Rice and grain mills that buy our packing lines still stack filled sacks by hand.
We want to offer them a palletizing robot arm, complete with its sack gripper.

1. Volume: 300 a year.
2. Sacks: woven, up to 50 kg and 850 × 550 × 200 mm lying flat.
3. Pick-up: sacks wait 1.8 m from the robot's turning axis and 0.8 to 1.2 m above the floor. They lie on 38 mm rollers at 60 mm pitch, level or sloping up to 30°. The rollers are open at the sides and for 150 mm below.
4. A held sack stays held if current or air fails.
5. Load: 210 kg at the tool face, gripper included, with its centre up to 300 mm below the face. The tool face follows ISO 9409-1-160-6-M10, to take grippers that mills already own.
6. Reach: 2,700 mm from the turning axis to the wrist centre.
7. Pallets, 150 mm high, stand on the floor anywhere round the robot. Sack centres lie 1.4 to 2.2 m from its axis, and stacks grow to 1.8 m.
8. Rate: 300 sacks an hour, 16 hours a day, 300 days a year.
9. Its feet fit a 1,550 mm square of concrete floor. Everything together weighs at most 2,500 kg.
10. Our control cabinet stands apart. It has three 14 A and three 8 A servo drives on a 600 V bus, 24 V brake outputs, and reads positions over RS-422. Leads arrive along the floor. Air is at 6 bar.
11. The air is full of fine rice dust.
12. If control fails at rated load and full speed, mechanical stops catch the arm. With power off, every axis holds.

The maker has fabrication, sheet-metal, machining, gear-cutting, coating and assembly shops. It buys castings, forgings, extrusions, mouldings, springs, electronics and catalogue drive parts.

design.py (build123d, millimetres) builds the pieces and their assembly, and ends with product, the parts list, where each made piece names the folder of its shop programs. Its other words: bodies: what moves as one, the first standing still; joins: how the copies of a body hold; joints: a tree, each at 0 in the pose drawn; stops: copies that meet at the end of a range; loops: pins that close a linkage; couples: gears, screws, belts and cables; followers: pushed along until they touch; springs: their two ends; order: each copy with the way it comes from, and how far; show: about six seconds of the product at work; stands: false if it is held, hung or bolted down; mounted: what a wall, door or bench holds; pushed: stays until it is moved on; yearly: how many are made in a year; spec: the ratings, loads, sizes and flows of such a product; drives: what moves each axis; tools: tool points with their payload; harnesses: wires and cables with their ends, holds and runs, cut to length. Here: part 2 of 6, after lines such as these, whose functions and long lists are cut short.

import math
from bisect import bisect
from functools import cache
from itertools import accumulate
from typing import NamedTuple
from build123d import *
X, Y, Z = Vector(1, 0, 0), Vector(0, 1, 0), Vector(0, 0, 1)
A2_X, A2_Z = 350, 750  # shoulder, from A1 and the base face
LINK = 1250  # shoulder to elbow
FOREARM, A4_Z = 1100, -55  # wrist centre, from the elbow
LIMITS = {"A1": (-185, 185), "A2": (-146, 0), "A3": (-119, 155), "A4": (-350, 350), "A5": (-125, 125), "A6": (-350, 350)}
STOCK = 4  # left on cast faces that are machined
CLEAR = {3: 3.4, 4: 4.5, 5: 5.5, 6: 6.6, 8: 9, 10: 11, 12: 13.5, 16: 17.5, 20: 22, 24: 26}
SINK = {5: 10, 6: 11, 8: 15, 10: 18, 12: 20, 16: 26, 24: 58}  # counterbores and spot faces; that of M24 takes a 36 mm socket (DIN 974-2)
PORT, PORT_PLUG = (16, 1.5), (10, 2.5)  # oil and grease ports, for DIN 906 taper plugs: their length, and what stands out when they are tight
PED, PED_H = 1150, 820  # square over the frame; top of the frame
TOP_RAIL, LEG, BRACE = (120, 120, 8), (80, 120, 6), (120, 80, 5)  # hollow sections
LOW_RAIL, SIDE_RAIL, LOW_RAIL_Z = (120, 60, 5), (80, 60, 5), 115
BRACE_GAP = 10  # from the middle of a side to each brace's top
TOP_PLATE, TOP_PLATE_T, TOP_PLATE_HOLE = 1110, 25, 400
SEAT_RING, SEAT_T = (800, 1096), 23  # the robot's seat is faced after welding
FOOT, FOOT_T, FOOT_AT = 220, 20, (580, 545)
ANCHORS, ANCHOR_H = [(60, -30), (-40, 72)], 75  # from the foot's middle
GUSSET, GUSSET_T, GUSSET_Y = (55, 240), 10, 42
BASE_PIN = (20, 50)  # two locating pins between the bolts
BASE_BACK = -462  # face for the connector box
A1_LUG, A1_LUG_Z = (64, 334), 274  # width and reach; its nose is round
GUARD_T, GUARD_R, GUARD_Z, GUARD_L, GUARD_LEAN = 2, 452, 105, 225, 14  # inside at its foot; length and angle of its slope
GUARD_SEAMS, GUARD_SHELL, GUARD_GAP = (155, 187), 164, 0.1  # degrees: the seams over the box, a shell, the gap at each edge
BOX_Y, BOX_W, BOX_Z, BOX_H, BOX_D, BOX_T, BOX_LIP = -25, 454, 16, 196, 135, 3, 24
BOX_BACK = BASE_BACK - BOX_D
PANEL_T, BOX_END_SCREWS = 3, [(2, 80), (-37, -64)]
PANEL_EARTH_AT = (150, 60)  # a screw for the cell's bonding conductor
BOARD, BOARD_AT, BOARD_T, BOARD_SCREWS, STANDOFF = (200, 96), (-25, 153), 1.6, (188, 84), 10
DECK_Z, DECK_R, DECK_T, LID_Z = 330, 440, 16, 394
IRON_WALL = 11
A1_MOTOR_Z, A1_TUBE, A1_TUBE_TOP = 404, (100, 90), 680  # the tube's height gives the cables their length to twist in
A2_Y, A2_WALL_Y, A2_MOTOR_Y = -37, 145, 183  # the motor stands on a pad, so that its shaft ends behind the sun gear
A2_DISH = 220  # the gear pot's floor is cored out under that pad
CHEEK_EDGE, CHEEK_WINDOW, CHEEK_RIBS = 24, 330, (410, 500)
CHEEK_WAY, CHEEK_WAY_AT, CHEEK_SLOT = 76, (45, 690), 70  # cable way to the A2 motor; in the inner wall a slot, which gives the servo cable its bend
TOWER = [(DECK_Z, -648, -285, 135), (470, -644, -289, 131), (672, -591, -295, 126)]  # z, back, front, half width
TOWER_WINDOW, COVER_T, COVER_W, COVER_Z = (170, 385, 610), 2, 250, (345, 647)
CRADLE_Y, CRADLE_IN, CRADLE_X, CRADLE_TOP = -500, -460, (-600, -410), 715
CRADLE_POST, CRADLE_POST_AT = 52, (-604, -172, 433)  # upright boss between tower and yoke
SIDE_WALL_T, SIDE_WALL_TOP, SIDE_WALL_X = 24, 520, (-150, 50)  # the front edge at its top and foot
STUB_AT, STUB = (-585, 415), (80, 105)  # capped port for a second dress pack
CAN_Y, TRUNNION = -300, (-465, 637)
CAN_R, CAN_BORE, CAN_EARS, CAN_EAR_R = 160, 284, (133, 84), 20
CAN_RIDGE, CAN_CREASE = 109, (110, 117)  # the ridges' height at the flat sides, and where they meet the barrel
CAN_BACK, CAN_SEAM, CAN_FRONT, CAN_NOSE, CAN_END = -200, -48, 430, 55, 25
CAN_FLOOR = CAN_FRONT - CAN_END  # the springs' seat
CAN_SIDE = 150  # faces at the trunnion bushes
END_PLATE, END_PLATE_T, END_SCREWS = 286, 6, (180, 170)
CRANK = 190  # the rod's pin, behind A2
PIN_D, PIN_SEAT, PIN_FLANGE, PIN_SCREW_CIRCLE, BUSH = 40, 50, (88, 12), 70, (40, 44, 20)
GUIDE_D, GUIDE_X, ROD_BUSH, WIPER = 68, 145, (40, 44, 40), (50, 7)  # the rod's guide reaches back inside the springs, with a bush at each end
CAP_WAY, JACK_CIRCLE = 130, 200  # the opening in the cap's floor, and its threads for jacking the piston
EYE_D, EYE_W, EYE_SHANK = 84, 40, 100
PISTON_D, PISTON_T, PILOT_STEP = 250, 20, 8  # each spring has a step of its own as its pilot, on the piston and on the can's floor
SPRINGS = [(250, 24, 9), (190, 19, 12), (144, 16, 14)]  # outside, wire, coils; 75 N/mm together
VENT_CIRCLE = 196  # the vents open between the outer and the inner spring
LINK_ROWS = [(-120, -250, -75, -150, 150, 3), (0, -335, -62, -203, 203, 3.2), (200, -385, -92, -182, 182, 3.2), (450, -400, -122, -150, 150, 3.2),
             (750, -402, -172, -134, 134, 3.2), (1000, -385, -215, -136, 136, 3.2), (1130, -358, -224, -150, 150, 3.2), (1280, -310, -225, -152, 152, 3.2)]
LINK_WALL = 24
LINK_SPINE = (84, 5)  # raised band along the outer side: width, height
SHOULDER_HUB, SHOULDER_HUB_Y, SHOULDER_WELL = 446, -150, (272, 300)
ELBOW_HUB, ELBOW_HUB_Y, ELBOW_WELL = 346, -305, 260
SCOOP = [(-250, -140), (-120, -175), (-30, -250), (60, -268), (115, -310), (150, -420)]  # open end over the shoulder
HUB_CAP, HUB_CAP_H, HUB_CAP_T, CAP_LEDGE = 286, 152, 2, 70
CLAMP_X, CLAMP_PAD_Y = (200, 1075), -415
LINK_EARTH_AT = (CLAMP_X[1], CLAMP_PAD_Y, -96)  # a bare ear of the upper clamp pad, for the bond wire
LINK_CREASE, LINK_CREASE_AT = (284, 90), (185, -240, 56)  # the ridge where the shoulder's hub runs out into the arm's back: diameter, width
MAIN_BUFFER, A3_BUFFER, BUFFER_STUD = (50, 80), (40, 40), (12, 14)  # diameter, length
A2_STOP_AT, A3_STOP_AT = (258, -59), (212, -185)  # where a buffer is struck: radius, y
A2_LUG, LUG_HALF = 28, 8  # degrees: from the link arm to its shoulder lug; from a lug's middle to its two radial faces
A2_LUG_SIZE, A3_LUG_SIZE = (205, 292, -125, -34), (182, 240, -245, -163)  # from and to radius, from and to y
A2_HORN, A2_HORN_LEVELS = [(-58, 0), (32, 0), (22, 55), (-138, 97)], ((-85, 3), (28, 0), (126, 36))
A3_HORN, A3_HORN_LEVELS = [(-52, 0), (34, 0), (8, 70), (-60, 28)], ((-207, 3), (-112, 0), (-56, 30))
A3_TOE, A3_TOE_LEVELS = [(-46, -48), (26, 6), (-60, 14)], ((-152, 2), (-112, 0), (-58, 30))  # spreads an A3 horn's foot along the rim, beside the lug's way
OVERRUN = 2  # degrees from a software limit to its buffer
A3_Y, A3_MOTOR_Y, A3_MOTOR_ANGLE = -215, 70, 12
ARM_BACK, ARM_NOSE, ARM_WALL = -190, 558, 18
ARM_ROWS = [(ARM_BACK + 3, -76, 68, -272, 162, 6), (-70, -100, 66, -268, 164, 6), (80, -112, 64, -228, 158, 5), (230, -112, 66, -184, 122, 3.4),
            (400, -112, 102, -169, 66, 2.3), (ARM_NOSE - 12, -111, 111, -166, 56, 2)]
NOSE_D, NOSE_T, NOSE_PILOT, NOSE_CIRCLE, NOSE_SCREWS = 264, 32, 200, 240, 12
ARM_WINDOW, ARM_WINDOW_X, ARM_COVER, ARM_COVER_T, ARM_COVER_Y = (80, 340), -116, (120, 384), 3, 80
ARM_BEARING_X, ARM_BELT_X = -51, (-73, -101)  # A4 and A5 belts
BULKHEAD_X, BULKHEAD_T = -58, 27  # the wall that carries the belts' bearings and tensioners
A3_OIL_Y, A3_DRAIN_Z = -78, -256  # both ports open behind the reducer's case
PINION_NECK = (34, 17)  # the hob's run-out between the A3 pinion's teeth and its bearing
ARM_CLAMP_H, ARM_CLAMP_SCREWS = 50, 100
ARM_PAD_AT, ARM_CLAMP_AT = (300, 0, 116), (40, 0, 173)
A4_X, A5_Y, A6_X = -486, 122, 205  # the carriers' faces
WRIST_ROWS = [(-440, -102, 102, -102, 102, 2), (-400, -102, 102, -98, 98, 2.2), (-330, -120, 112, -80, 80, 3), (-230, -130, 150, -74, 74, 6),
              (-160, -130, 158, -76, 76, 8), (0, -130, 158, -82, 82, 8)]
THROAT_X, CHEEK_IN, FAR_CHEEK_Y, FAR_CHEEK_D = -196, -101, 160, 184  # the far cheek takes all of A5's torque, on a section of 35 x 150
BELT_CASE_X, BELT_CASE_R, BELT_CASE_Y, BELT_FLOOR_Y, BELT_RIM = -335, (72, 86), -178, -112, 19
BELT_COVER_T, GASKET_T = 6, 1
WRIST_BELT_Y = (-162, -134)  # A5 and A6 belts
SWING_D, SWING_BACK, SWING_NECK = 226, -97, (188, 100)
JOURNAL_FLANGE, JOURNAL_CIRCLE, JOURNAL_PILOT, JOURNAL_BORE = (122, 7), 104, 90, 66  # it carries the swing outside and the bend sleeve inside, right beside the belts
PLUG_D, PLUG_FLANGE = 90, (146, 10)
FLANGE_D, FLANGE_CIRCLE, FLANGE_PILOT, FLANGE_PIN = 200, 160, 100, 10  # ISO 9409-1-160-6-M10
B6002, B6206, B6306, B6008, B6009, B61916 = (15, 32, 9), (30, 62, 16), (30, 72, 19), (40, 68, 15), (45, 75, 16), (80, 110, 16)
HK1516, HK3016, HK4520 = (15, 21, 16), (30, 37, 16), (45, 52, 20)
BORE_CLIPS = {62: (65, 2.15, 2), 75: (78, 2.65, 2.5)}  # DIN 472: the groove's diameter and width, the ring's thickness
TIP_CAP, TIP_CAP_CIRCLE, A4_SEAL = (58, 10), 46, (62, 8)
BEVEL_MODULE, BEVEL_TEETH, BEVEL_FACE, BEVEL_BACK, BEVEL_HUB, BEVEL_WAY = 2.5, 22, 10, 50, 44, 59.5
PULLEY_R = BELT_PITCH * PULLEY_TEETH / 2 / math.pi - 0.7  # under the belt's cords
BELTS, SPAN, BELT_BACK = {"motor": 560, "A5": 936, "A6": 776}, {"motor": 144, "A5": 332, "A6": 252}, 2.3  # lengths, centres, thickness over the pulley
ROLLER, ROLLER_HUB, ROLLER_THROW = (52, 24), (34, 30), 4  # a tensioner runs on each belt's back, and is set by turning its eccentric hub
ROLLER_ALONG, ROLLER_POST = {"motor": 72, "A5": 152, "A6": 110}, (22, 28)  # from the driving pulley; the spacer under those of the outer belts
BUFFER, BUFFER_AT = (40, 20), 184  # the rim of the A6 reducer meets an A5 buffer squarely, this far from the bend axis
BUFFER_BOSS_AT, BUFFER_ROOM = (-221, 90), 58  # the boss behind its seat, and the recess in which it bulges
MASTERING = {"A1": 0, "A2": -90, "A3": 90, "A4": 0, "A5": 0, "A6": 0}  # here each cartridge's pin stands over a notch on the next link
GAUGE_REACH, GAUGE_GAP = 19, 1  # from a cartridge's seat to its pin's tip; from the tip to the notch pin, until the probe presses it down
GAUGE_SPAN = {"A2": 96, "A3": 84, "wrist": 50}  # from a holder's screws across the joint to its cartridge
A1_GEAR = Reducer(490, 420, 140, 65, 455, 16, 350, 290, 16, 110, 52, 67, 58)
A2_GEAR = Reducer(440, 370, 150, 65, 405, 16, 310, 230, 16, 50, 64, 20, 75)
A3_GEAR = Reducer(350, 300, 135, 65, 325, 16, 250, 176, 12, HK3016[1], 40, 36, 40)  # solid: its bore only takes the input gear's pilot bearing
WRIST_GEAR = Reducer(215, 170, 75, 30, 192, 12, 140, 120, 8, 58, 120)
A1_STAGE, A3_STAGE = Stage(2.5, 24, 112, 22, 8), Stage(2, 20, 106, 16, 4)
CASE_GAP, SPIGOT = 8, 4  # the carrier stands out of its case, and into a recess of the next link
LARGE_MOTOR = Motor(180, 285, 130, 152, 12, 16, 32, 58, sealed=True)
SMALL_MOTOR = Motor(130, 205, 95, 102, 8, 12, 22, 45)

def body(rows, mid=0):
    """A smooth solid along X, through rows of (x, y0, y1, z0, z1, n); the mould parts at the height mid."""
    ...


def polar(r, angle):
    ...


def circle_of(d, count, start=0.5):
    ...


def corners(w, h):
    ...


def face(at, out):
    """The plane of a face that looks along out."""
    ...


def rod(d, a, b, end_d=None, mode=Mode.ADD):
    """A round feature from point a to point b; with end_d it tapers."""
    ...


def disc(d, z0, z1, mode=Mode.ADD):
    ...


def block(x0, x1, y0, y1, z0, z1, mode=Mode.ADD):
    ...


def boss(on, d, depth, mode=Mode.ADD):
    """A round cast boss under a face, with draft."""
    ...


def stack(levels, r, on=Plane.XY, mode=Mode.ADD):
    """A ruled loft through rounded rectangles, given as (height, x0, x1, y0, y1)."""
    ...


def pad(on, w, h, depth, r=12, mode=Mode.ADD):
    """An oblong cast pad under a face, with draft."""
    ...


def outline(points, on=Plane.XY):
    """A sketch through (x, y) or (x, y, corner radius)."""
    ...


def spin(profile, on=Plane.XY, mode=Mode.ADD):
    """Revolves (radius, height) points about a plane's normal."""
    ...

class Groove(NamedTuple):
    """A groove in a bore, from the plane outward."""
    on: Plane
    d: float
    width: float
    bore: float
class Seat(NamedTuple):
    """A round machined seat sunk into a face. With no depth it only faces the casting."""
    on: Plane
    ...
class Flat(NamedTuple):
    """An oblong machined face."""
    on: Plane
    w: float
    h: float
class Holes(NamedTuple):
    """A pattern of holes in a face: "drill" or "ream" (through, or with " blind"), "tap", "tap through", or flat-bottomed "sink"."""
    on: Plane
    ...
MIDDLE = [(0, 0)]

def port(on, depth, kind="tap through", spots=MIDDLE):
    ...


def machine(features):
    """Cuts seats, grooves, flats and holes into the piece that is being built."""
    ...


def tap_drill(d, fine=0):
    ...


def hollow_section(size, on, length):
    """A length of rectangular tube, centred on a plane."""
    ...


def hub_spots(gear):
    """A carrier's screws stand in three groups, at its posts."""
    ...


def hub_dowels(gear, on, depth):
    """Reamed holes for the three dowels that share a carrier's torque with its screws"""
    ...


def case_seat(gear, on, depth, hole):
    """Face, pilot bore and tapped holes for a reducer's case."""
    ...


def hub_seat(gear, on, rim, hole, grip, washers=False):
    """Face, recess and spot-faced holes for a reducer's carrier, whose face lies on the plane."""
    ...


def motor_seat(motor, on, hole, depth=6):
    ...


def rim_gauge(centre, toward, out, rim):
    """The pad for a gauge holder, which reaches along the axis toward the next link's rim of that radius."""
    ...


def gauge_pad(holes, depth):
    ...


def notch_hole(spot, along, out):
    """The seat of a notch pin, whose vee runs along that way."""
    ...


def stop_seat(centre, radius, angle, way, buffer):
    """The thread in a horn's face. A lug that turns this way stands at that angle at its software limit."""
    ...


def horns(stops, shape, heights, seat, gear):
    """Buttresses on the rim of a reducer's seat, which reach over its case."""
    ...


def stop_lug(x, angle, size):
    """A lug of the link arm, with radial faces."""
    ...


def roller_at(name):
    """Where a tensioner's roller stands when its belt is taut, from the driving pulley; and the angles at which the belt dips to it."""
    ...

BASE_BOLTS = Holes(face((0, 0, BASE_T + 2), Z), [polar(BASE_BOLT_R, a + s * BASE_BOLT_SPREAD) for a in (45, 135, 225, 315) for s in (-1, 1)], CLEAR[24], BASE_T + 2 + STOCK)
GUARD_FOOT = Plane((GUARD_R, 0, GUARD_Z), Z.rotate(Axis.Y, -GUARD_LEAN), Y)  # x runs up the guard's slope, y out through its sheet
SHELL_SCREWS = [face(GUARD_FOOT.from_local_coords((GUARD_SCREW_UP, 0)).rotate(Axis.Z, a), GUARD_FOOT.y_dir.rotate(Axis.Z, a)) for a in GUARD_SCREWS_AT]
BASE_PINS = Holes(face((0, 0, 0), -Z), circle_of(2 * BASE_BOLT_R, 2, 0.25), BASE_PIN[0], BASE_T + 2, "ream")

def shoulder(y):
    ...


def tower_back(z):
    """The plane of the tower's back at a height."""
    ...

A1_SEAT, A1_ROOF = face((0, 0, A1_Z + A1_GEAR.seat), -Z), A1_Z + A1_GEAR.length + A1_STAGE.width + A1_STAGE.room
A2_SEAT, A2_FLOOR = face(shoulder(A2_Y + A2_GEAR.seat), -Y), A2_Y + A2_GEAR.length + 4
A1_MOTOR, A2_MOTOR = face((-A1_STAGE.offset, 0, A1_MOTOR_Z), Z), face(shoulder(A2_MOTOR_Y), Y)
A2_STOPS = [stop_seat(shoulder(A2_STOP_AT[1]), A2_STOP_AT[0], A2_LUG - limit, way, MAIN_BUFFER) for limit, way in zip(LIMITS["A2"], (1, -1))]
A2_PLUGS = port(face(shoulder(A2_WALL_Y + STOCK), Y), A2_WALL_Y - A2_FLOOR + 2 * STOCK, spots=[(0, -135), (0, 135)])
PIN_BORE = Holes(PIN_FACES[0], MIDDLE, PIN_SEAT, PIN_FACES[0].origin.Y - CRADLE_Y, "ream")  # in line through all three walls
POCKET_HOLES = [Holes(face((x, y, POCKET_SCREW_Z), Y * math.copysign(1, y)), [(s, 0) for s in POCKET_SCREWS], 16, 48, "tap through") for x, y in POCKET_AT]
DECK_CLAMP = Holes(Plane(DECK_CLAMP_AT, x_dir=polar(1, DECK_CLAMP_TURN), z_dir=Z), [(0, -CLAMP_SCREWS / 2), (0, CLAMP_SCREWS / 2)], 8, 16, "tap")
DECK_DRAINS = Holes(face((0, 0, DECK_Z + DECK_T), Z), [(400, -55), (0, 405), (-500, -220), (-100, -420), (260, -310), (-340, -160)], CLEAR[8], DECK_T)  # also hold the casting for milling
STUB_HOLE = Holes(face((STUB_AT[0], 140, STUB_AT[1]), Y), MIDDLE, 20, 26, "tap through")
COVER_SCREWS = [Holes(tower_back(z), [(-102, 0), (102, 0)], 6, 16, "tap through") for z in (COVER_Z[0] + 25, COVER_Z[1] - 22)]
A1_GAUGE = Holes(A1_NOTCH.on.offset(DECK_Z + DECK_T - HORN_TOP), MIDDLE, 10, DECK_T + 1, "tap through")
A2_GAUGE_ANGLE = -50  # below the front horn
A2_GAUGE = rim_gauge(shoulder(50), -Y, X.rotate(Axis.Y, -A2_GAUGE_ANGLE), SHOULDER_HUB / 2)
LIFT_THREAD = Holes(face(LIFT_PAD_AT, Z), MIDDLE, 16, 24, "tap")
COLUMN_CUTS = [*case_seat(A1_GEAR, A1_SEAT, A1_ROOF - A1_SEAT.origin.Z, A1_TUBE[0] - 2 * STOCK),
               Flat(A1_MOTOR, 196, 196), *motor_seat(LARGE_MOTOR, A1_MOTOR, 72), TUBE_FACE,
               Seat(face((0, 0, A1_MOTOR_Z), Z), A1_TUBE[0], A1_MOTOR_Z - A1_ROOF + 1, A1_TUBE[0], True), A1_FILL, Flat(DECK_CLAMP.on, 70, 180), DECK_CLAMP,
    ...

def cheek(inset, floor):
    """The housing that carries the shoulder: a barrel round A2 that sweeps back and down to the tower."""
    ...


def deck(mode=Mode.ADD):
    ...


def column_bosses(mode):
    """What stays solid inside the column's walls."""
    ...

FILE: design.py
@cache
def column_outside():
    out, (rear, front) = CRADLE_Y - STOCK, CRADLE_X
    with BuildPart() as column:
        deck()
        add(cheek(0, DECK_Z + 6))
        z, back, ahead, half = TOWER[-1]
        stack([(z, back, ahead, -half, half) for z, back, ahead, half in (*TOWER, (z + 5, back + 7, ahead - 5, half - 5))], 8)
        for z in CHEEK_RIBS:
            extrude(outline([(-470, 122), (-330, 250, 200), (-150, 300), (-150, 122)], Plane.XY.offset(z)), IRON_WALL + 3, dir=Z)
        column_bosses(Mode.ADD)
        stack([(DECK_Z + 6, 290, 330, 36, 150), (A2_Z - 200, 330, 370, 44, 150)], 16)  # web under the neck
        add(horns(A2_STOPS, A2_HORN, A2_HORN_LEVELS, A2_SEAT, A2_GEAR))
        # the cradle: a curved yoke under the can, a post for its outer trunnion, and a side wall
        under = [(-120, DECK_Z), (-340, DECK_Z, 260), (out + STOCK + 2, 440), (out + STOCK + 2, 470)]
        extrude(outline(under + [(CRADLE_IN, 470), (CAN_Y, 378, 190), (-120, 478)], Plane.YZ.offset(rear)), 24, dir=X)
        extrude(outline(under + [(out + 24, 470), (out + 24, 448), (-335, DECK_Z + DECK_T, 244), (-120, DECK_Z + DECK_T)], Plane.YZ.offset(rear + 24)), front - rear - 24, dir=X)
        extrude(outline([(rear + 30, 444), (front - 20, 444), (front - 20, DECK_Z), (SIDE_WALL_X[1], DECK_Z), (SIDE_WALL_X[1], DECK_Z + DECK_T), (SIDE_WALL_X[0] + 20, 450, 30),
                         (SIDE_WALL_X[0], SIDE_WALL_TOP, 20), (rear + 30, SIDE_WALL_TOP, 20)], Plane.XZ.offset(-CRADLE_Y - 1)), SIDE_WALL_T, dir=Y)
        block(front - 20, SIDE_WALL_X[1], CRADLE_Y + 2, -120, DECK_Z, DECK_Z + DECK_T)
        extrude(outline([(-200, DECK_Z), (CRADLE_Y + 2, DECK_Z), (CRADLE_Y + 2, 450), (-345, DECK_Z + DECK_T + 4, 200), (-200, DECK_Z + DECK_T + 4)], Plane.YZ.offset(front - 20)), 20, dir=X)
        pad(POCKET_HOLES[0].on.offset(STOCK), 360, 50, 10)
        stack([(450, TRUNNION[0] - 78, TRUNNION[0] + 78, out, CRADLE_IN), (CRADLE_TOP, TRUNNION[0] - 62, TRUNNION[0] + 62, out, CRADLE_IN - 4)], 8)
        pad(A1_MOTOR.offset(STOCK), 186, 186, 66)
        boss(face((0, 0, A1_MOTOR_Z + STOCK), Z), 118, 20)
        pad(DECK_CLAMP.on.offset(STOCK), 54, 160, 24)
        boss(STUB_HOLE.on.offset(STOCK), STUB[0] + 4, 18)
        gauge_pad(A2_GAUGE, 20)
        rod(CRADLE_POST, CRADLE_POST_AT, (*CRADLE_POST_AT[:2], DECK_Z), CRADLE_POST + 6)
        stack([(z, -A1_LUG[1] - more, 36 - A1_GEAR.flange / 2, -A1_LUG[0] / 2 - more, A1_LUG[0] / 2 + more) for z, more in ((A1_LUG_Z, 0), (DECK_Z + 2, 1.5))], A1_LUG[0] / 2 - 1)
    return column.part


@cache
def column_rooms():
    """The hollows: gear pot of A1, shoulder housing, tower."""
    with BuildPart() as pot:
        spin([(0, A1_SEAT.origin.Z - 50), (A1_GEAR.body / 2 - STOCK, A1_SEAT.origin.Z - 50), (A1_GEAR.body / 2 - STOCK, A1_ROOF - STOCK), (0, A1_ROOF - STOCK)])
        disc(A1_TUBE[0] - 2 * STOCK, A1_ROOF - 10, A1_MOTOR_Z + 30)
        spin([(0, -40), (36, -40), (36, -2), (LARGE_MOTOR.pilot / 2 - STOCK, -2), (LARGE_MOTOR.pilot / 2 - STOCK, 30), (0, 30)], A1_MOTOR)
    with BuildPart() as housing:
        add(cheek(IRON_WALL, DECK_Z + DECK_T + 2))
        deck(Mode.SUBTRACT)
        column_bosses(Mode.SUBTRACT)
        rod(CHEEK_WINDOW, shoulder(280), shoulder(500))
        rod(A2_GEAR.body - 2 * STOCK, shoulder(-50), shoulder(A2_FLOOR - STOCK))
        way, floor = LARGE_MOTOR.pilot / 2 - STOCK, A2_FLOOR - STOCK - 2 - A2_MOTOR_Y
        spin([(0, floor), (A2_DISH / 2, floor), (A2_DISH / 2 - 10, floor + 18, 8), (way + 14, floor + 22, 10), (way + 10, -28, 6), (way, -26), (way, 30), (0, 30)], A2_MOTOR)
        for place in A2_PLUGS.places(A2_FLOOR + 6 - A2_PLUGS.on.origin.Y):
            rod(30, place.position, place.position - Y * 12)
        rod(CHEEK_WAY, (CHEEK_WAY_AT[0], 60, CHEEK_WAY_AT[1]), (CHEEK_WAY_AT[0], 380, CHEEK_WAY_AT[1]))
        with BuildSketch(Plane.XZ.offset(-60)):
            with Locations((CHEEK_WAY_AT[0], CHEEK_WAY_AT[1] + CHEEK_SLOT / 2)):
                SlotCenterToCenter(CHEEK_SLOT, CHEEK_WAY + 2, 90)
        extrude(amount=-100)
    with BuildPart() as tower:
        stack([(z + IRON_WALL * way, back + IRON_WALL, ahead - IRON_WALL, IRON_WALL - half, half - IRON_WALL) for (z, back, ahead, half), way in zip(TOWER, (1, 0, -1))], 6)
        column_bosses(Mode.SUBTRACT)
        w, low, high = TOWER_WINDOW
        stack([(x, -w / 2, w / 2, low, high) for x in (TOWER[0][1] - 140, TOWER[2][1] + 20)], 25, Plane.YZ)
    return pot.part, housing.part, tower.part


def make_column():
    with BuildPart() as column:
        add(column_outside())
        add(list(column_rooms()), mode=Mode.SUBTRACT)
        machine(COLUMN_CUTS + COVER_SCREWS + A2_STOPS + [A1_GAUGE, A2_GAUGE, LIFT_THREAD, PIN_BORE, DECK_DRAINS])
    return column.part


# ---------------------------------------------------------------- link arm
CRANK_FACE = face((0, CAN_Y + EYE_W / 2 + 2, CRANK), -Y)
LINK_CLAMPS = [Holes(face((x, CLAMP_PAD_Y, 0), -Y), DECK_CLAMP.spots, 8, 16, "tap") for x in CLAMP_X]
CAP_POST = Holes(face((0, A2_Y - 38, 0), -Y), MIDDLE, 10, 22, "tap")
LINK_EARTH = Holes(face(LINK_EARTH_AT, -Y), MIDDLE, 6, 14, "tap")
A3_GAUGE_Y, A3_GAUGE_ANGLE = A3_Y + A3_GEAR.seat + 14, sum(LIMITS["A3"]) / 2  # between the two horns
LINK_NOTCHES = [notch_hole(Vector(x, y, 0) + X.rotate(Axis.Y, -angle) * d / 2, Y, X.rotate(Axis.Y, -angle)) for x, y, d, angle in
                ((0, A2_GAUGE.on.origin.Y - GAUGE_SPAN["A2"], SHOULDER_HUB, A2_GAUGE_ANGLE + MASTERING["A2"]), (LINK, A3_GAUGE_Y - GAUGE_SPAN["A3"], ELBOW_HUB, A3_GAUGE_ANGLE - MASTERING["A3"]))]
LUG_BACK = X.rotate(Axis.Y, -A2_LUG - LUG_HALF)
LUG_THREAD = Holes(face(LUG_BACK * 268 - Y * 96, LUG_BACK.cross(Y)), MIDDLE, BUFFER_STUD[0], BUFFER_STUD[1] + 4, "tap")  # for a block that shortens A2's range
LINK_CUTS = [*hub_seat(A2_GEAR, face((0, A2_Y, 0), Y), SHOULDER_HUB + 8, 0, 35, True), *hub_seat(A3_GEAR, face((LINK, A3_Y, 0), Y), ELBOW_HUB + 8, 0, 30, True),
             hub_dowels(A3_GEAR, face((LINK, A3_Y, 0), Y), 34), Seat(LINK_EARTH.on, 44), LINK_EARTH,
             Seat(CRANK_FACE, EYE_D + 14), Holes(CRANK_FACE, MIDDLE, PIN_D, 56, "ream"), Holes(CRANK_FACE.offset(-56), MIDDLE, 12, 26, "tap"),
             *[Flat(holes.on, 70, 180) for holes in LINK_CLAMPS], *LINK_CLAMPS, CAP_POST]


@cache
def link_outside():
    with BuildPart() as link:
        add(body(LINK_ROWS))
        wide, high = LINK_SPINE
        add(body([(x, y0 - high, y0 + LINK_WALL - high, -wide / 2, wide / 2, 4) for x, y0, *_ in LINK_ROWS[2:-1]]))
        with BuildSketch():
            with BuildLine():
                Spline(SCOOP)
                Polyline(SCOOP[-1], (SCOOP[0][0], SCOOP[-1][1]), SCOOP[0])
            make_face()
        extrude(amount=SHOULDER_HUB, both=True, mode=Mode.SUBTRACT)
        for x, y, d, back in ((0, A2_Y, SHOULDER_HUB, SHOULDER_HUB_Y), (LINK, A3_Y, ELBOW_HUB, ELBOW_HUB_Y)):
            spin([(0, SPIGOT + STOCK), (d / 2, SPIGOT + STOCK), (d / 2 - 4, back - y, 20), (0, back - y - 6)], face((x, y, 0), Y))
        boss(CRANK_FACE.offset(STOCK), EYE_D, 190)
        rod(PIN_D - 2 * STOCK, CRANK_FACE.offset(STOCK).origin, CRANK_FACE.offset(-52).origin, mode=Mode.SUBTRACT)
        for holes in LINK_CLAMPS:
            pad(holes.on.offset(STOCK), 54, 156, 75)
        pad(face(LINK_EARTH.on.offset(STOCK).origin + Z * 16, -Y), 28, 58, 75)
        stop_lug(0, A2_LUG, A2_LUG_SIZE)
        stop_lug(LINK, 180, A3_LUG_SIZE)
        crest, half = LINK_CREASE[0] / 2, LINK_CREASE[1] / 2
        spin([(0, -half), (crest - 28, -half), (crest, 0, 10), (crest - 28, half), (0, half)], face(LINK_CREASE_AT, X))
    return link.part


@cache
def link_room():
    with BuildPart() as room:
        add(body([(x, y0 + LINK_WALL, y1 - LINK_WALL, z0 + LINK_WALL + 30 * (x == 0), z1 - LINK_WALL - 30 * (x == 0), n) for x, y0, y1, z0, z1, n in LINK_ROWS[1:]]))
        boss(CRANK_FACE.offset(60), EYE_D + 6, 200, Mode.SUBTRACT)
        near, far = SHOULDER_WELL[0] / 2 + 20, SHOULDER_HUB / 2 - LINK_WALL
        spin([(near, -16, 10), (far, -16, 10), (far, 54, 10), (near, 54, 10)], CAP_POST.on)
        rod(PIN_D + 4, CRANK_FACE.offset(-96).origin, CRANK_FACE.offset(-168).origin)
        spin([(0, 0), (SHOULDER_WELL[0] / 2, 0), (SHOULDER_WELL[0] / 2, CAP_LEDGE), (SHOULDER_WELL[1] / 2, CAP_LEDGE), (SHOULDER_WELL[1] / 2, 500), (0, 500)], CAP_POST.on)
        spin([(0, 0), (ELBOW_WELL / 2, 0, 5), (ELBOW_WELL / 2 + 8, 250), (0, 250)], face((LINK, A3_Y - 33, 0), -Y))
    return room.part


def make_link_arm():
    with BuildPart() as link:
        add(link_outside())
        add(link_room(), mode=Mode.SUBTRACT)
        machine(LINK_CUTS + LINK_NOTCHES + [LUG_THREAD])
    return link.part


# ---------------------------------------------------------------- forearm
A3_SEAT, A3_FLOOR = face((0, A3_Y + A3_GEAR.seat, 0), -Y), A3_Y + A3_GEAR.length + A3_STAGE.width + A3_STAGE.room
A3_PINION = polar(A3_STAGE.offset, A3_MOTOR_ANGLE)
A3_MOTOR = face((A3_PINION[0], A3_MOTOR_Y, A3_PINION[1]), Y)
WRIST_MOTORS = [face((ARM_BACK, 0, A4_Z + k * SPAN["motor"]), -X) for k in (-1, 1, 0)]  # A4, A5, A6
A3_STOPS = [stop_seat(Y * A3_STOP_AT[1], A3_STOP_AT[0], 180 + limit, way, A3_BUFFER) for limit, way in zip(LIMITS["A3"], (-1, 1))]
NOSE = Holes(face((ARM_NOSE, 0, A4_Z), X), circle_of(NOSE_CIRCLE, NOSE_SCREWS), 10, 21, "tap")
ARM_COVER_SCREWS = Holes(face((ARM_WINDOW_X, ARM_COVER_Y, A4_Z), Y), [(x, y) for x in (-49, 49) for y in (-165, -55, 55, 165)], 6, 12, "tap")
ARM_HOLDER = Holes(face((ARM_NOSE - NOSE_T / 2, 0, A4_Z + NOSE_D / 2), Z), MIDDLE, 10, 14, "tap")
ARM_PAD = Holes(face(ARM_PAD_AT, Z), corners(70, 50), 8, 14, "tap")
ARM_CLAMP = Holes(face(ARM_CLAMP_AT, Z), [(0, -ARM_CLAMP_SCREWS / 2), (0, ARM_CLAMP_SCREWS / 2)], 8, 16, "tap")
# holes that hold the casting for milling; those that stay open to the outside are plugged
ARM_VENTS = [Holes(WRIST_MOTORS[2], [(-SPAN["motor"] / 2, y) for y in (-26, 18)], 14, 26), Holes(NOSE.on, [polar(NOSE_CIRCLE / 2, a) for a in (240, 270, 300)], 16, NOSE_T)]
ARM_RIM_VENT = Holes(A3_SEAT, [polar(A3_GEAR.case_circle / 2, 157.5)], 14, A3_FLOOR - A3_SEAT.origin.Y + 12)
ARM_DRAINS = [Holes(face((x, side * y, z), Y * side), MIDDLE, CLEAR[8], 44) for x, y, z, side in
              ((ARM_WINDOW_X, 100, -200, -1), (ARM_WINDOW_X, 100, -155, -1), (330, 116, -10, -1), (330, 116, -100, -1), (450, 116, A4_Z, -1),
               (330, 90, -10, 1), (330, 90, -100, 1), (450, 116, A4_Z, 1))]
A3_GAUGE = rim_gauge((0, A3_GAUGE_Y, 0), -Y, X.rotate(Axis.Y, -A3_GAUGE_ANGLE), ELBOW_HUB / 2)
A3_PLUGS = [port(face((0, A3_OIL_Y, z), Z * math.copysign(1, z)), depth, kind) for z, depth, kind in ((A3_GEAR.flange / 2 + 2, 30, "tap through"), (A3_DRAIN_Z, 16, "tap"))]
A3_DRAIN_WAY = Holes(A3_PLUGS[1].on, MIDDLE, tap_drill(*PORT), 2 - A3_DRAIN_Z - A3_GEAR.body / 2)
PINION_SEAT = Seat(A3_MOTOR.offset(A3_FLOOR + PINION_NECK[1] + HK4520[2] - A3_MOTOR_Y), HK4520[1], HK4520[2], HK4520[1] - 2 * STOCK, True)  # right behind the pinion's teeth
BULKHEAD = face((BULKHEAD_X, 0, A4_Z), -X)
BULKHEAD_VENTS = Holes(BULKHEAD, ARM_VENTS[0].spots, CLEAR[8], BULKHEAD_T)

SLEEVE_SEATS = [Seat(on.offset(ARM_BACK - BULKHEAD_X), B6008[1], B6008[2] + 4, B6008[1] - 2 * STOCK, True) for on in WRIST_MOTORS[:2]]
ARM_ROLLERS = Holes(BULKHEAD, [(s * (SPAN["motor"] - ROLLER_ALONG["motor"] - ROLLER_THROW), roller_at("motor")[0].Y) for s in (-1, 1)], 10, BULKHEAD_T, "tap through")
ROLLER_WAYS = Holes(WRIST_MOTORS[2], ARM_ROLLERS.spots, 14, 30)  # let drill and tap reach the bulkhead; plugged
INPUT_SEAT = Seat(face((0, A3_FLOOR, 0), -Y), *B6206[1:], lead=True)  # for the bearing behind the A3 reducer's input gear
ARM_CUTS = [*case_seat(A3_GEAR, A3_SEAT, A3_FLOOR - A3_SEAT.origin.Y, INPUT_SEAT.d - 2 * STOCK), INPUT_SEAT,
            Flat(A3_MOTOR, 200, 200), Flat(ARM_COVER_SCREWS.on, 132, 396), *motor_seat(LARGE_MOTOR, A3_MOTOR, 56), ARM_COVER_SCREWS,
            PINION_SEAT, Seat(PINION_SEAT.on.offset(-HK4520[2]), HK4520[0] + 2, PINION_NECK[1] + 1, HK4520[0] + 2),
            Flat(WRIST_MOTORS[2], 456, 176), *[cut for on in WRIST_MOTORS for cut in motor_seat(SMALL_MOTOR, on, SMALL_MOTOR.pilot, 25)],
            Seat(BULKHEAD, B6009[1], ARM_BEARING_X + B6009[2] - BULKHEAD_X, B6009[1] - 2 * STOCK, True), *SLEEVE_SEATS,
            Groove(face((ARM_BEARING_X, 0, A4_Z), -X), *BORE_CLIPS[B6009[1]][:2], B6009[1]),
            Seat(NOSE.on, NOSE_D + 10, hole=NOSE_PILOT - 2 * STOCK), Seat(NOSE.on, NOSE_PILOT, 8, NOSE_PILOT - 2 * STOCK, True), NOSE]


def arm_bosses(mode):
    """What stays solid inside the forearm's walls."""
    rim, deep = A3_GEAR.flange / 2 + 2, A3_SEAT.origin.Y - A3_FLOOR - 12
    spin([(0, STOCK), (rim, STOCK), (rim, -45, 30), (rim - 5, deep, 5), (0, deep)], A3_SEAT, mode)
    pad(A3_MOTOR.offset(STOCK), 184, 184, 38, mode=mode)
    boss(face((0, A3_FLOOR + INPUT_SEAT.depth + 9, 0), Y), INPUT_SEAT.d + 22, 16, mode)
    pad(ARM_COVER_SCREWS.on.offset(STOCK), *ARM_COVER, 35, 20, mode)
    for holes, deep in zip(A3_PLUGS, (12, 90)):
        boss(holes.on, 30, deep, mode)
    pad(WRIST_MOTORS[2].offset(STOCK), 2 * SPAN["motor"] + SMALL_MOTOR.side + 6, SMALL_MOTOR.side + 6, 26, mode=mode)
    pad(ARM_PAD.on, 100, 80, 44, mode=mode)
    pad(ARM_CLAMP.on, 52, ARM_CLAMP_SCREWS + 24, 36, mode=mode)
    rod(NOSE_D, (ARM_NOSE - NOSE_T, 0, A4_Z), (ARM_NOSE + STOCK, 0, A4_Z), mode=mode)


@cache
def arm_outside():
    with BuildPart() as arm:
        add(body(ARM_ROWS, A4_Z))
        arm_bosses(Mode.ADD)
        add(horns(A3_STOPS, A3_HORN, A3_HORN_LEVELS, A3_SEAT, A3_GEAR))
        add(horns(A3_STOPS, A3_TOE, A3_TOE_LEVELS, A3_SEAT, A3_GEAR))
        gauge_pad(A3_GAUGE, 18)
        boss(Plane(ARM_ROLLERS.places(10)[0]), 80, 22)  # closes the room of the A4 tensioner
    return arm.part


@cache
def arm_rooms():
    """The hollows: the way of the wrist shafts, and the gear pot of A3."""
    with BuildPart() as way:
        add(body([(max(x, ARM_BACK + 24), y0 + ARM_WALL, y1 - ARM_WALL, z0 + ARM_WALL, z1 - ARM_WALL, n) for x, y0, y1, z0, z1, n in ARM_ROWS], A4_Z))
        arm_bosses(Mode.SUBTRACT)
        rod(80, A3_MOTOR.origin, A3_MOTOR.origin - Y * 130, mode=Mode.SUBTRACT)
        block(BULKHEAD_X, BULKHEAD_X + BULKHEAD_T, -120, 80, -280, 180, Mode.SUBTRACT)
        rod(NOSE_PILOT - 2 * STOCK, (ARM_NOSE - NOSE_T - 5, 0, A4_Z), (ARM_NOSE + 80, 0, A4_Z))
        for on in WRIST_MOTORS:
            rod(SMALL_MOTOR.pilot - 2 * STOCK, on.origin + X * 30, on.origin - X * 60)
        rod(2 * PULLEY_R + 14, WRIST_MOTORS[0].offset(-30).origin, SLEEVE_SEATS[0].on.origin)
        for d, on in ((B6009[1], BULKHEAD), *((seat.d, seat.on) for seat in SLEEVE_SEATS)):
            rod(d - 2 * STOCK, on.offset(1).origin, on.offset(-BULKHEAD_T - 1).origin)
        for d, foot, head in zip((ROLLER[0] + 2 * ROLLER_THROW, ROLLER_POST[0]), ARM_ROLLERS.places(), ARM_ROLLERS.places(ROLLER_HUB[1])):
            rod(d + 4, foot.position, head.position)
        stack([(h, -ARM_WINDOW[0] / 2, ARM_WINDOW[0] / 2, -ARM_WINDOW[1] / 2, ARM_WINDOW[1] / 2) for h in (-50, 30)], 24, ARM_COVER_SCREWS.on)
    with BuildPart() as pot:
        rod(A3_GEAR.body - 2 * STOCK, A3_SEAT.origin - Y * 150, (0, A3_FLOOR - STOCK, 0))
        rod(INPUT_SEAT.d - 2 * STOCK, A3_SEAT.origin, INPUT_SEAT.on.offset(STOCK - INPUT_SEAT.depth).origin)
        step = PINION_SEAT.on.origin.Y - A3_MOTOR_Y
        spin([(0, -140), (PINION_SEAT.hole / 2, -140), (PINION_SEAT.hole / 2, step), (28, step), (28, -2),
              (LARGE_MOTOR.pilot / 2 - STOCK, -2), (LARGE_MOTOR.pilot / 2 - STOCK, 130), (0, 130)], A3_MOTOR)
    return way.part, pot.part


def make_forearm():
    with BuildPart() as arm:
        add(arm_outside())
        add(list(arm_rooms()), mode=Mode.SUBTRACT)
        machine(ARM_CUTS + A3_STOPS + A3_PLUGS + ARM_VENTS + ARM_DRAINS + [ARM_RIM_VENT, ARM_HOLDER, ARM_PAD, ARM_CLAMP, A3_GAUGE, A3_DRAIN_WAY, ARM_ROLLERS, ROLLER_WAYS, BULKHEAD_VENTS])
    return arm.part


# ---------------------------------------------------------------- wrist body and swing housing
A4_SEAT, A5_SEAT, A6_SEAT = face((A4_X + WRIST_GEAR.seat, 0, 0), -X), face((0, A5_Y - WRIST_GEAR.seat, 0), Y), face((A6_X - WRIST_GEAR.seat, 0, 0), X)
WRIST_POT = WRIST_GEAR.length - WRIST_GEAR.seat + 3
CORED_WAY = B6206[1] - 2 * STOCK
TIP_X, TIP_FACE = THROAT_X - 22, face((THROAT_X - 2, 0, 0), X)  # the two sides of the wall that carries and locates the A6 shaft's tip
TIP_BEARING_X = TIP_FACE.origin.X - B6002[2]
TIP_SCREWS = Holes(TIP_FACE, circle_of(TIP_CAP_CIRCLE, 3, 0), 5, 12, "tap")


def bevel_seat(on, depth, wall):
    """A bore for 6206 bearings, whose shoulder lets a bevel gear through. A circlip behind the first bearing takes the gear's thrust."""
    return [Seat(on, B6206[1], depth, CORED_WAY, True), Seat(on.offset(-depth), BEVEL_WAY, wall, BEVEL_WAY), Groove(on.offset(B6206[2] - depth), *BORE_CLIPS[B6206[1]][:2], B6206[1])]


def grease_ways(plugs):
    """From each plug on into the room behind a wrist reducer."""
    return [Holes(holes.on, MIDDLE, tap_drill(*PORT), 40, "drill blind") for holes in plugs]


def bend_stop(side):
    """The thread of an A5 buffer, in the upper (1) or lower (-1) edge of the throat."""
    hand = X.rotate(Axis.Y, -side * (LIMITS["A5"][1] + OVERRUN))
    ahead = hand.cross(Y) * side
    return Holes(face(hand * BUFFER_AT + ahead * (WRIST_GEAR.flange / 2 + BUFFER[1]), -ahead), MIDDLE, 8, 12, "tap")


def belt_case(inset):
    """The outline of the belt case, as (x, z, corner radius)."""
    (small, large), slope = (r - inset for r in BELT_CASE_R), math.asin((BELT_CASE_R[0] - BELT_CASE_R[1]) / BELT_CASE_X)
    rear, front = small * math.tan(math.pi / 4 - slope / 2), large * math.tan(math.pi / 4 + slope / 2)
    return [(BELT_CASE_X - small, -rear, small - 22), (large, -front, large - 1), (large, front, large - 1), (BELT_CASE_X - small, rear, small - 22)]


BELT_COVER_SCREWS = Holes(face((0, BELT_CASE_Y, 0), -Y), [(BELT_CASE_X * k / 3, s * (BELT_CASE_R[1] - 9 + (BELT_CASE_R[0] - BELT_CASE_R[1]) * k / 3)) for s in (-1, 1) for k in range(4)]
                          + [polar(BELT_CASE_R[1] - 9, -30), polar(BELT_CASE_R[1] - 9, 30), (BELT_CASE_X - BELT_CASE_R[0] + 9, 0)], 6, 15, "tap")
JOURNAL_SCREWS = Holes(face((0, BELT_FLOOR_Y, 0), -Y), circle_of(JOURNAL_CIRCLE, 6), 5, 12, "tap through")
FAR_CHEEK = Holes(face((0, FAR_CHEEK_Y, 0), Y), hub_spots(WRIST_GEAR), CLEAR[8], FAR_CHEEK_Y - A5_Y + STOCK + 1)
A5_CARRIER_SEAT = Seat(face((0, A5_Y, 0), -Y), WRIST_GEAR.hub + 10)
A5_BUFFERS = [bend_stop(s) for s in (1, -1)]
A4_GAUGE = rim_gauge(A4_SEAT.offset(-14).origin, -X, Z, WRIST_GEAR.flange / 2)
A5_GAUGE = Holes(face((-SWING_D / 2 - 12, A5_Y + GAUGE_REACH, 0), Y), MIDDLE, 10, GAUGE_REACH, "tap through")
A4_PLUGS = [port(face((A4_SEAT.origin.X + WRIST_POT + 4, 0, s * 103), Z * s), 16, "tap") for s in (1, -1)]  # grease goes in at one and out at the other
WRIST_ROLLERS = Holes(face((0, WRIST_BELT_Y[1] + ROLLER_HUB[1] / 2, 0), -Y),
                      [(ROLLER_ALONG[name] + ROLLER_THROW - SPAN[name], s * roller_at(name)[0].Y) for name, s in (("A5", 1), ("A6", -1))], 10, 24, "tap through")
WRIST_PLUGS = [port(face((-SPAN[name], y, 0), Y), 46) for name, y in (("A5", 122), ("A6", 150))]
WRIST_DRAINS = [Holes(face((-110, y, 0), out), [(0, -40), (0, 40)], CLEAR[8], FAR_CHEEK.depth) for y, out in ((BELT_FLOOR_Y - STOCK, -Y), (FAR_CHEEK_Y, Y))]  # hold the casting for milling; plugged in the belt case
WRIST_HOLDER = Holes(face((-180, FAR_CHEEK_Y + 2, 0), Y), MIDDLE, 10, 14, "tap")
WRIST_CUTS = [*case_seat(WRIST_GEAR, A4_SEAT, WRIST_POT, CORED_WAY),
              *bevel_seat(A4_SEAT.offset(-WRIST_POT), -SPAN["A5"] - BEVEL_BACK - A4_SEAT.origin.X - WRIST_POT, 8),
              Seat(TIP_FACE.offset(2), TIP_CAP[0] + 4, 2), Holes(TIP_FACE, MIDDLE, 25, TIP_FACE.origin.X - TIP_X), Holes(TIP_FACE, MIDDLE, B6002[1], B6002[2], "ream"), TIP_SCREWS,
              *[Seat(Plane(p), 40) for p in WRIST_ROLLERS.places()], Holes(A5_GAUGE.on.offset(18), MIDDLE, SINK[16], 18, "sink"),
              Flat(face((-160, BELT_CASE_Y, 0), -Y), 520, 190), BELT_COVER_SCREWS,
              *[cut for name in ("A5", "A6") for cut in bevel_seat(face((-SPAN[name], BELT_FLOOR_Y - STOCK, 0), -Y), -BELT_FLOOR_Y + STOCK - BEVEL_BACK, 8)],
              Seat(JOURNAL_SCREWS.on, JOURNAL_FLANGE[0] + 2, hole=JOURNAL_PILOT - 2 * STOCK), Seat(JOURNAL_SCREWS.on, JOURNAL_PILOT, 13, JOURNAL_PILOT, True), JOURNAL_SCREWS,
              Seat(FAR_CHEEK.on, FAR_CHEEK_D + 6, hole=PLUG_D - 2 * STOCK), Seat(FAR_CHEEK.on, PLUG_D, FAR_CHEEK.depth, PLUG_D, True), FAR_CHEEK,
              hub_dowels(WRIST_GEAR, FAR_CHEEK.on, FAR_CHEEK.depth)]


@cache
def wrist_outside():
    with BuildPart() as wrist:
        add(body(WRIST_ROWS))
        spin([(0, STOCK), (WRIST_GEAR.flange / 2 + 1, STOCK), (WRIST_GEAR.flange / 2 + 1, -30, 6), (90, -44), (0, -44)], A4_SEAT)
        loft([outline(belt_case(inset), Plane.XZ.offset(-y)) for inset, y in ((22, -45), (0, CHEEK_IN + 10), (0, BELT_CASE_Y - STOCK))], ruled=True)
        spin([(0, STOCK), (FAR_CHEEK_D / 2 - 10, STOCK), (FAR_CHEEK_D / 2, -8, 10), (FAR_CHEEK_D / 2, -40), (0, -40)], FAR_CHEEK.on)
        stack([(z, THROAT_X - more, 200, CHEEK_IN - more, A5_Y + 1 + more) for z, more in ((-110, 2), (0, 0), (110, 2))], 30, mode=Mode.SUBTRACT)  # the fork's gap
        boss(A5_CARRIER_SEAT.on.offset(STOCK), WRIST_GEAR.hub + 6, 10)
        for s, holes in zip((1, -1), A5_BUFFERS):
            boss(face((BUFFER_BOSS_AT[0], 0, s * BUFFER_BOSS_AT[1]), Z * s), BUFFER[0], 20)
            boss(face(holes.on.origin, -holes.on.z_dir), BUFFER_ROOM, 2 * BUFFER[1], Mode.SUBTRACT)
        for holes in WRIST_PLUGS:
            boss(holes.on, 38, 20)
        for holes in A4_PLUGS:
            boss(holes.on, 30, 12)
        gauge_pad(A4_GAUGE, 24)
        boss(WRIST_HOLDER.on, 30, 14)
    return wrist.part


@cache
def wrist_room():
    with BuildPart() as room:
        rod(WRIST_GEAR.body - 2 * STOCK, A4_SEAT.origin - X * 60, A4_SEAT.origin + X * (WRIST_POT - STOCK))
        rod(CORED_WAY, A4_SEAT.origin, (-SPAN["A5"], 0, 0))
        stack([(-SPAN["A5"] - BEVEL_BACK + 6, 6 - BEVEL_BACK, 70, -58, 58), (TIP_X, 6 - BEVEL_BACK, 116, -54, 54)], 20, Plane.YZ)
        for name in ("A5", "A6"):
            rod(CORED_WAY, (-SPAN[name], 0, 0), (-SPAN[name], BELT_CASE_Y, 0))
        extrude(outline(belt_case(BELT_RIM), Plane.XZ.offset(STOCK - BELT_FLOOR_Y)), 110, dir=-Y)
        for place in WRIST_ROLLERS.places(STOCK):
            boss(Plane(place), ROLLER_HUB[0], 8, Mode.SUBTRACT)
        rod(JOURNAL_PILOT - 2 * STOCK, (0, BELT_CASE_Y, 0), (0, 0, 0))
        rod(PLUG_D - 2 * STOCK, (0, 0, 0), (0, FAR_CHEEK_Y + 50, 0))
    return room.part


def make_wrist_body():
    with BuildPart() as wrist:
        add(wrist_outside())
        add(wrist_room(), mode=Mode.SUBTRACT)
        machine(WRIST_CUTS + A5_BUFFERS + WRIST_PLUGS + WRIST_DRAINS + A4_PLUGS + grease_ways(A4_PLUGS) + [A5_CARRIER_SEAT, A4_GAUGE, A5_GAUGE, WRIST_HOLDER, WRIST_ROLLERS])
    return wrist.part


SWING_SIDE = face((0, SWING_BACK, 0), -Y)
SWING_HOLDER = Holes(face((A6_SEAT.origin.X - 15, WRIST_GEAR.flange / 2, 0), Y), MIDDLE, 10, 14, "tap")
A6_GAUGE = rim_gauge(A6_SEAT.offset(-14).origin, X, -Y, FLANGE_D / 2)
A5_NOTCH = notch_hole((A5_GAUGE.on.origin.X, A5_SEAT.origin.Y, 0), X, Y)
A6_PLUGS = [port(face((A6_SEAT.origin.X - WRIST_POT - 4, 0, s * 103), Z * s), 16, "tap") for s in (1, -1)]
SWING_PLUG = port(face((-SWING_D / 2, 0, 0), -X), 22)
SWING_CUTS = [*[cut._replace(d=SWING_D + 4) if k == 0 else cut for k, cut in enumerate(case_seat(WRIST_GEAR, A5_SEAT, WRIST_POT, CORED_WAY))],
              Seat(A5_NOTCH.on, 50), *case_seat(WRIST_GEAR, A6_SEAT, WRIST_POT, CORED_WAY), *bevel_seat(A6_SEAT.offset(-WRIST_POT), A6_SEAT.origin.X - WRIST_POT - BEVEL_BACK, 8),
              Seat(SWING_SIDE, 150, hole=B61916[1] - 2 * STOCK), Seat(SWING_SIDE, B61916[1], B61916[2], CORED_WAY, True), Seat(SWING_SIDE.offset(-B61916[2]), 100, 1, CORED_WAY),
              *bevel_seat(SWING_SIDE.offset(-B61916[2] - 1), -SWING_BACK - B61916[2] - 1 - BEVEL_BACK, 8)]


@cache
def swing_outside():
    with BuildPart() as swing:
        wide = A5_SEAT.origin.Y - SWING_BACK
        spin([(0, STOCK), (70, STOCK), (SWING_D / 2, -14, 24), (SWING_D / 2, -wide - STOCK), (0, -wide - STOCK)], SWING_SIDE)
        neck_d, neck_x = SWING_NECK
        spin([(0, STOCK), (WRIST_GEAR.flange / 2, STOCK), (WRIST_GEAR.flange / 2, -28, 20), (neck_d / 2 - 3, neck_x - A6_SEAT.origin.X, 40), (neck_d / 2 - 6, -150), (0, -150)], A6_SEAT)
        for holes in A6_PLUGS:
            boss(holes.on, 30, 16)
        gauge_pad(A6_GAUGE, 16)
        boss(face(A5_NOTCH.on.offset(STOCK).origin + X * 6, Y), 34, 24)  # ear for the notch pin
    return swing.part


@cache
def swing_room():
    with BuildPart() as room:
        spin([(0, SWING_BACK + 30), (SWING_D / 2 - 18, SWING_BACK + 30, 14), (SWING_D / 2 - 18, 32, 14), (0, 32)], face((0, 0, 0), Y))
        rod(92, (BEVEL_BACK - 6, 0, 0), (SWING_D, 0, 0), mode=Mode.SUBTRACT)
        rod(92, (0, 6 - BEVEL_BACK, 0), (0, SWING_BACK, 0), mode=Mode.SUBTRACT)
        for on, d, depth in ((A5_SEAT, WRIST_GEAR.body, WRIST_POT), (A6_SEAT, WRIST_GEAR.body, WRIST_POT), (SWING_SIDE, B61916[1], B61916[2])):
            rod(d - 2 * STOCK, on.offset(50).origin, on.offset(STOCK - depth).origin)
            rod(CORED_WAY, on.origin, on.z_dir * 30)
    return room.part


def make_swing_housing():
    with BuildPart() as swing:
        add(swing_outside())
        add(swing_room(), mode=Mode.SUBTRACT)
        machine(SWING_CUTS + A6_PLUGS + grease_ways(A6_PLUGS) + [A5_NOTCH, A6_GAUGE, SWING_PLUG, SWING_HOLDER])
    return swing.part


# ---------------------------------------------------------------- counterbalance can (origin between the trunnions)
CAN_SCREWS = Holes(face((CAN_SEAM, 0, 0), -X), corners(2 * CAN_EARS[1], 2 * CAN_EARS[0]), 12, 28, "tap")
CAN_SIDES = [face((0, s * CAN_SIDE, 0), Y * s) for s in (1, -1)]
END_PLATE_SCREWS = Holes(face((CAN_BACK, 0, 0), -X), corners(*END_SCREWS[::-1]), 8, 20, "tap through")
CAN_VENTS = Holes(face((CAN_FRONT, 0, 0), X), circle_of(VENT_CIRCLE, 4, 0), 6, CAN_END + 2)
GUIDE_BORE = Holes(CAN_VENTS.on, MIDDLE, ROD_BUSH[1], CAN_FRONT - GUIDE_X + 2, "ream")
JACK_THREADS = Holes(END_PLATE_SCREWS.on, circle_of(JACK_CIRCLE, 2, 0), 16, 20, "tap through")
CAN_CUTS = [Seat(CAN_SCREWS.on, 2 * CAN_R + 50, hole=CAN_BORE - 4), CAN_SCREWS, Seat(face((CAN_FRONT, 0, 0), X), 100), Seat(CAN_VENTS.on, *WIPER, lead=True),
            *[cut for on in CAN_SIDES for cut in (Seat(on, 70), Holes(on, MIDDLE, BUSH[1], 22, "ream"))]]
CAP_CUTS = [Seat(face((CAN_SEAM, 0, 0), X), 2 * CAN_R + 56, hole=CAN_BORE - 4), Seat(END_PLATE_SCREWS.on, 2 * CAN_R + 56, hole=CAP_WAY - 4), END_PLATE_SCREWS]
CAP_HOLES = [Holes(END_PLATE_SCREWS.on, CAN_SCREWS.spots, CLEAR[12], CAN_SEAM - CAN_BACK), Holes(END_PLATE_SCREWS.on, CAN_SCREWS.spots, SINK[12], 15, "sink")]


def can_section(x, grow=0):
    """Round on top and below, flat-sided between four ridges that run along its screws."""
    side, ear, crease = CAN_EARS[0] + CAN_EAR_R + grow, CAN_RIDGE + grow, Vector(CAN_CREASE) * (1 + grow / CAN_R)
    shoulder_line = [(side, ear, CAN_EAR_R - 6), (crease.X, crease.Y, 10)]
    half = [(side + 1.8, 0), *shoulder_line, (0, (CAN_R + grow) * 1.275, CAN_R - 10 + grow), *((-y, z, r) for y, z, r in shoulder_line[::-1])]
    return outline(half + [(-p[0], -p[1], *p[2:]) for p in half], Plane.YZ.offset(x))


@cache
def can_outside():
    with BuildPart() as can:
        loft([can_section(CAN_SEAM - STOCK), can_section(CAN_FRONT - CAN_NOSE), can_section(CAN_FRONT - 2, -18)], ruled=True)
        boss(face((CAN_FRONT + STOCK, 0, 0), X), 84, 8)
    return can.part


@cache
def can_room():
    with BuildPart() as room:
        floor, bore = CAN_FLOOR, ROD_BUSH[1] / 2 - 2.5
        inner, core = (outside / 2 - wire - 2 for outside, wire, _ in SPRINGS[1:])
        pilots = [(inner, floor), (inner - 2, floor - PILOT_STEP), (core, floor - PILOT_STEP), (core - 2, floor - 2 * PILOT_STEP)]
        spin([(0, CAN_SEAM - 220), (CAN_BORE / 2, CAN_SEAM - 220), (CAN_BORE / 2, floor - 45), (SPRINGS[0][0] / 2 + 2, floor), *pilots,
              (GUIDE_D / 2 + 8, floor - 2 * PILOT_STEP, 8), (GUIDE_D / 2, GUIDE_X), (bore, GUIDE_X), (bore, CAN_FRONT + 50), (0, CAN_FRONT + 50)], face((0, 0, 0), X))
        for on in CAN_SIDES:
            rod(100, on.origin, on.offset(-BUSH[2]).origin, 80, Mode.SUBTRACT)
    return room.part


def make_counterbalance_can():
    with BuildPart() as can:
        add(can_outside())
        add(can_room(), mode=Mode.SUBTRACT)
        machine(CAN_CUTS + [CAN_VENTS, GUIDE_BORE])
    return can.part


@cache
def cap_outside():
    with BuildPart() as cap:
        loft([can_section(CAN_BACK - STOCK, -2), can_section(CAN_SEAM + STOCK, 3)], ruled=True)
    return cap.part


@cache
def cap_room():
    with BuildPart() as room:
        spin([(0, CAN_BACK - 40), (CAP_WAY / 2, CAN_BACK - 40), (CAP_WAY / 2 + 3, CAN_BACK + 18), (CAN_BORE / 2 - 3, CAN_BACK + 18, 6), (CAN_BORE / 2 + 1, CAN_SEAM + STOCK),
              (CAN_BORE / 2 - 3, CAN_SEAM + 40), (0, CAN_SEAM + 40)], face((0, 0, 0), X))
    return room.part


def make_can_cap():
    with BuildPart() as cap:
        add(cap_outside())
        add(cap_room(), mode=Mode.SUBTRACT)
        machine(CAP_CUTS + CAP_HOLES + [JACK_THREADS])
    return cap.part


# ---------------------------------------------------------------- pedestal
LEG_L = PED_H - TOP_RAIL[1] - FOOT_T
BRACE_RISE = PED_H - TOP_RAIL[1] - LOW_RAIL_Z - LOW_RAIL[1] / 2
TOP_PLATE_THREADS = Holes(face((0, 0, SEAT_T), Z), BASE_BOLTS.spots, 24, SEAT_T, "tap through")
TOP_PLATE_PINS = Holes(TOP_PLATE_THREADS.on, BASE_PINS.spots, BASE_PIN[0], SEAT_T, "ream")
TOP_PLATE_DRAINS = Holes(face((0, 0, TOP_PLATE_T), Z), circle_of(700, 6), CLEAR[8], TOP_PLATE_T)  # also hold the frame for milling


def brace_lean(leg):
    """The angle from upright at which a brace fills the bay between the middle of a side and a leg of that width."""
    bay = PED / 2 - leg - 2 * BRACE_GAP
    return round(math.degrees(math.atan2(bay, BRACE_RISE) - math.asin(BRACE[0] / math.hypot(bay, BRACE_RISE))))


def tube_length(size, length):
    with BuildPart() as tube:
        hollow_section(size, Plane.XY, length)
    return tube.part


def make_leg():
    return tube_length(LEG, LEG_L)


def make_low_rail():
    return tube_length(LOW_RAIL, PED - 2 * LEG[0])


def make_side_rail():
    return tube_length(SIDE_RAIL, PED - 2 * LEG[1])


def make_top_rail():
    with BuildPart() as rail:
        hollow_section(TOP_RAIL, Plane.XY, PED + 2)
        for end in (1, -1):
            split(bisect_by=Plane((0, 0, end * (PED - TOP_RAIL[0]) / 2), z_dir=(1, 0, -end)))
    return rail.part


def brace(lean):
    with BuildPart() as strut:
        hollow_section(BRACE, Plane.XY, 2 * BRACE_RISE)
        up, across = polar(1, lean)
        for end in (1, -1):
            split(bisect_by=Plane((0, 0, end * BRACE_RISE / 2 / up), z_dir=(-end * across, 0, -end * up)))
    return strut.part


def make_front_brace():
    return brace(brace_lean(LEG[0]))


def make_side_brace():
    return brace(brace_lean(LEG[1]))


def make_top_plate():
    with BuildPart() as plate:
        with BuildSketch():
            RectangleRounded(TOP_PLATE, TOP_PLATE, 10)
            Circle(TOP_PLATE_HOLE / 2, mode=Mode.SUBTRACT)
        extrude(amount=TOP_PLATE_T)
        add(ring(*SEAT_RING, SEAT_T, TOP_PLATE_T), mode=Mode.SUBTRACT)
        machine([TOP_PLATE_THREADS, TOP_PLATE_PINS, TOP_PLATE_DRAINS])
    return plate.part


def make_foot_plate():
    with BuildPart() as foot:
        with BuildSketch():
            RectangleRounded(FOOT, FOOT, 5)
            with Locations(ANCHORS):
                Circle(CLEAR[20] / 2, mode=Mode.SUBTRACT)
        extrude(amount=FOOT_T)
    return foot.part

def make_gusset():
    with BuildPart() as gusset:
        extrude(outline([(0, 0), (GUSSET[0], 0), (GUSSET[0], 20), (6, GUSSET[1]), (0, GUSSET[1])]), GUSSET_T)
    return gusset.part


# ---------------------------------------------------------------- guard, connector box, covers, fork pockets
GUARD_HOLES = [Holes(on.offset(GUARD_T), MIDDLE, CLEAR[6], 4) for on in SHELL_SCREWS]
BOX_LINE = [(BOX_BACK + BOX_T, BOX_Z + BOX_H - BOX_LIP), (BOX_BACK + BOX_T, BOX_Z + BOX_H - BOX_T), (BASE_BACK - BOX_T, BOX_Z + BOX_H - BOX_T),
            (BASE_BACK - BOX_T, BOX_Z + BOX_T), (BOX_BACK + BOX_T, BOX_Z + BOX_T), (BOX_BACK + BOX_T, BOX_Z + BOX_LIP)]
COVER_LINE = [(tower_back(z).origin.X, z) for z in (COVER_Z[0], TOWER[1][0], COVER_Z[1])]
PANEL_SCREWS = Holes(face((BOX_BACK, BOX_Y, BOX_Z + BOX_H / 2), -X), [(s * (BOX_H / 2 - 15), y) for s in (-1, 1) for y in (-210, -105, 105, 210)], CLEAR[5], BOX_T)
BOARD_POSTS = Holes(Plane((BASE_BACK - BOX_T, *BOARD_AT), -Y, -X), corners(*BOARD_SCREWS) + corners(0, BOARD_SCREWS[1])[1:3], 3, BOX_T, "tap through")
BUNDLES = {"base": 33, "column": 43, "arm": 34, "tool": 20}  # across each cable bundle
BOX_BUSH = 54
PANEL_EARTH = Holes(face((BOX_BACK - GASKET_T - PANEL_T, *PANEL_EARTH_AT), -X), MIDDLE, 6, PANEL_T)


def guard_sheet(angle, holes=()):
    with BuildPart() as guard:
        revolve(outline([(0, 0), (GUARD_L, 0), (GUARD_L, GUARD_T), (0, GUARD_T)], Plane(Rot(0, 0, GUARD_GAP) * GUARD_FOOT.location)), Axis.Z, angle - 2 * GUARD_GAP)
        if holes:
            machine(holes)
    return guard.part


@cache
def make_base_guard():
    return guard_sheet(GUARD_SHELL, GUARD_HOLES)


def make_rear_guard():
    return guard_sheet(360 - 2 * GUARD_SHELL)
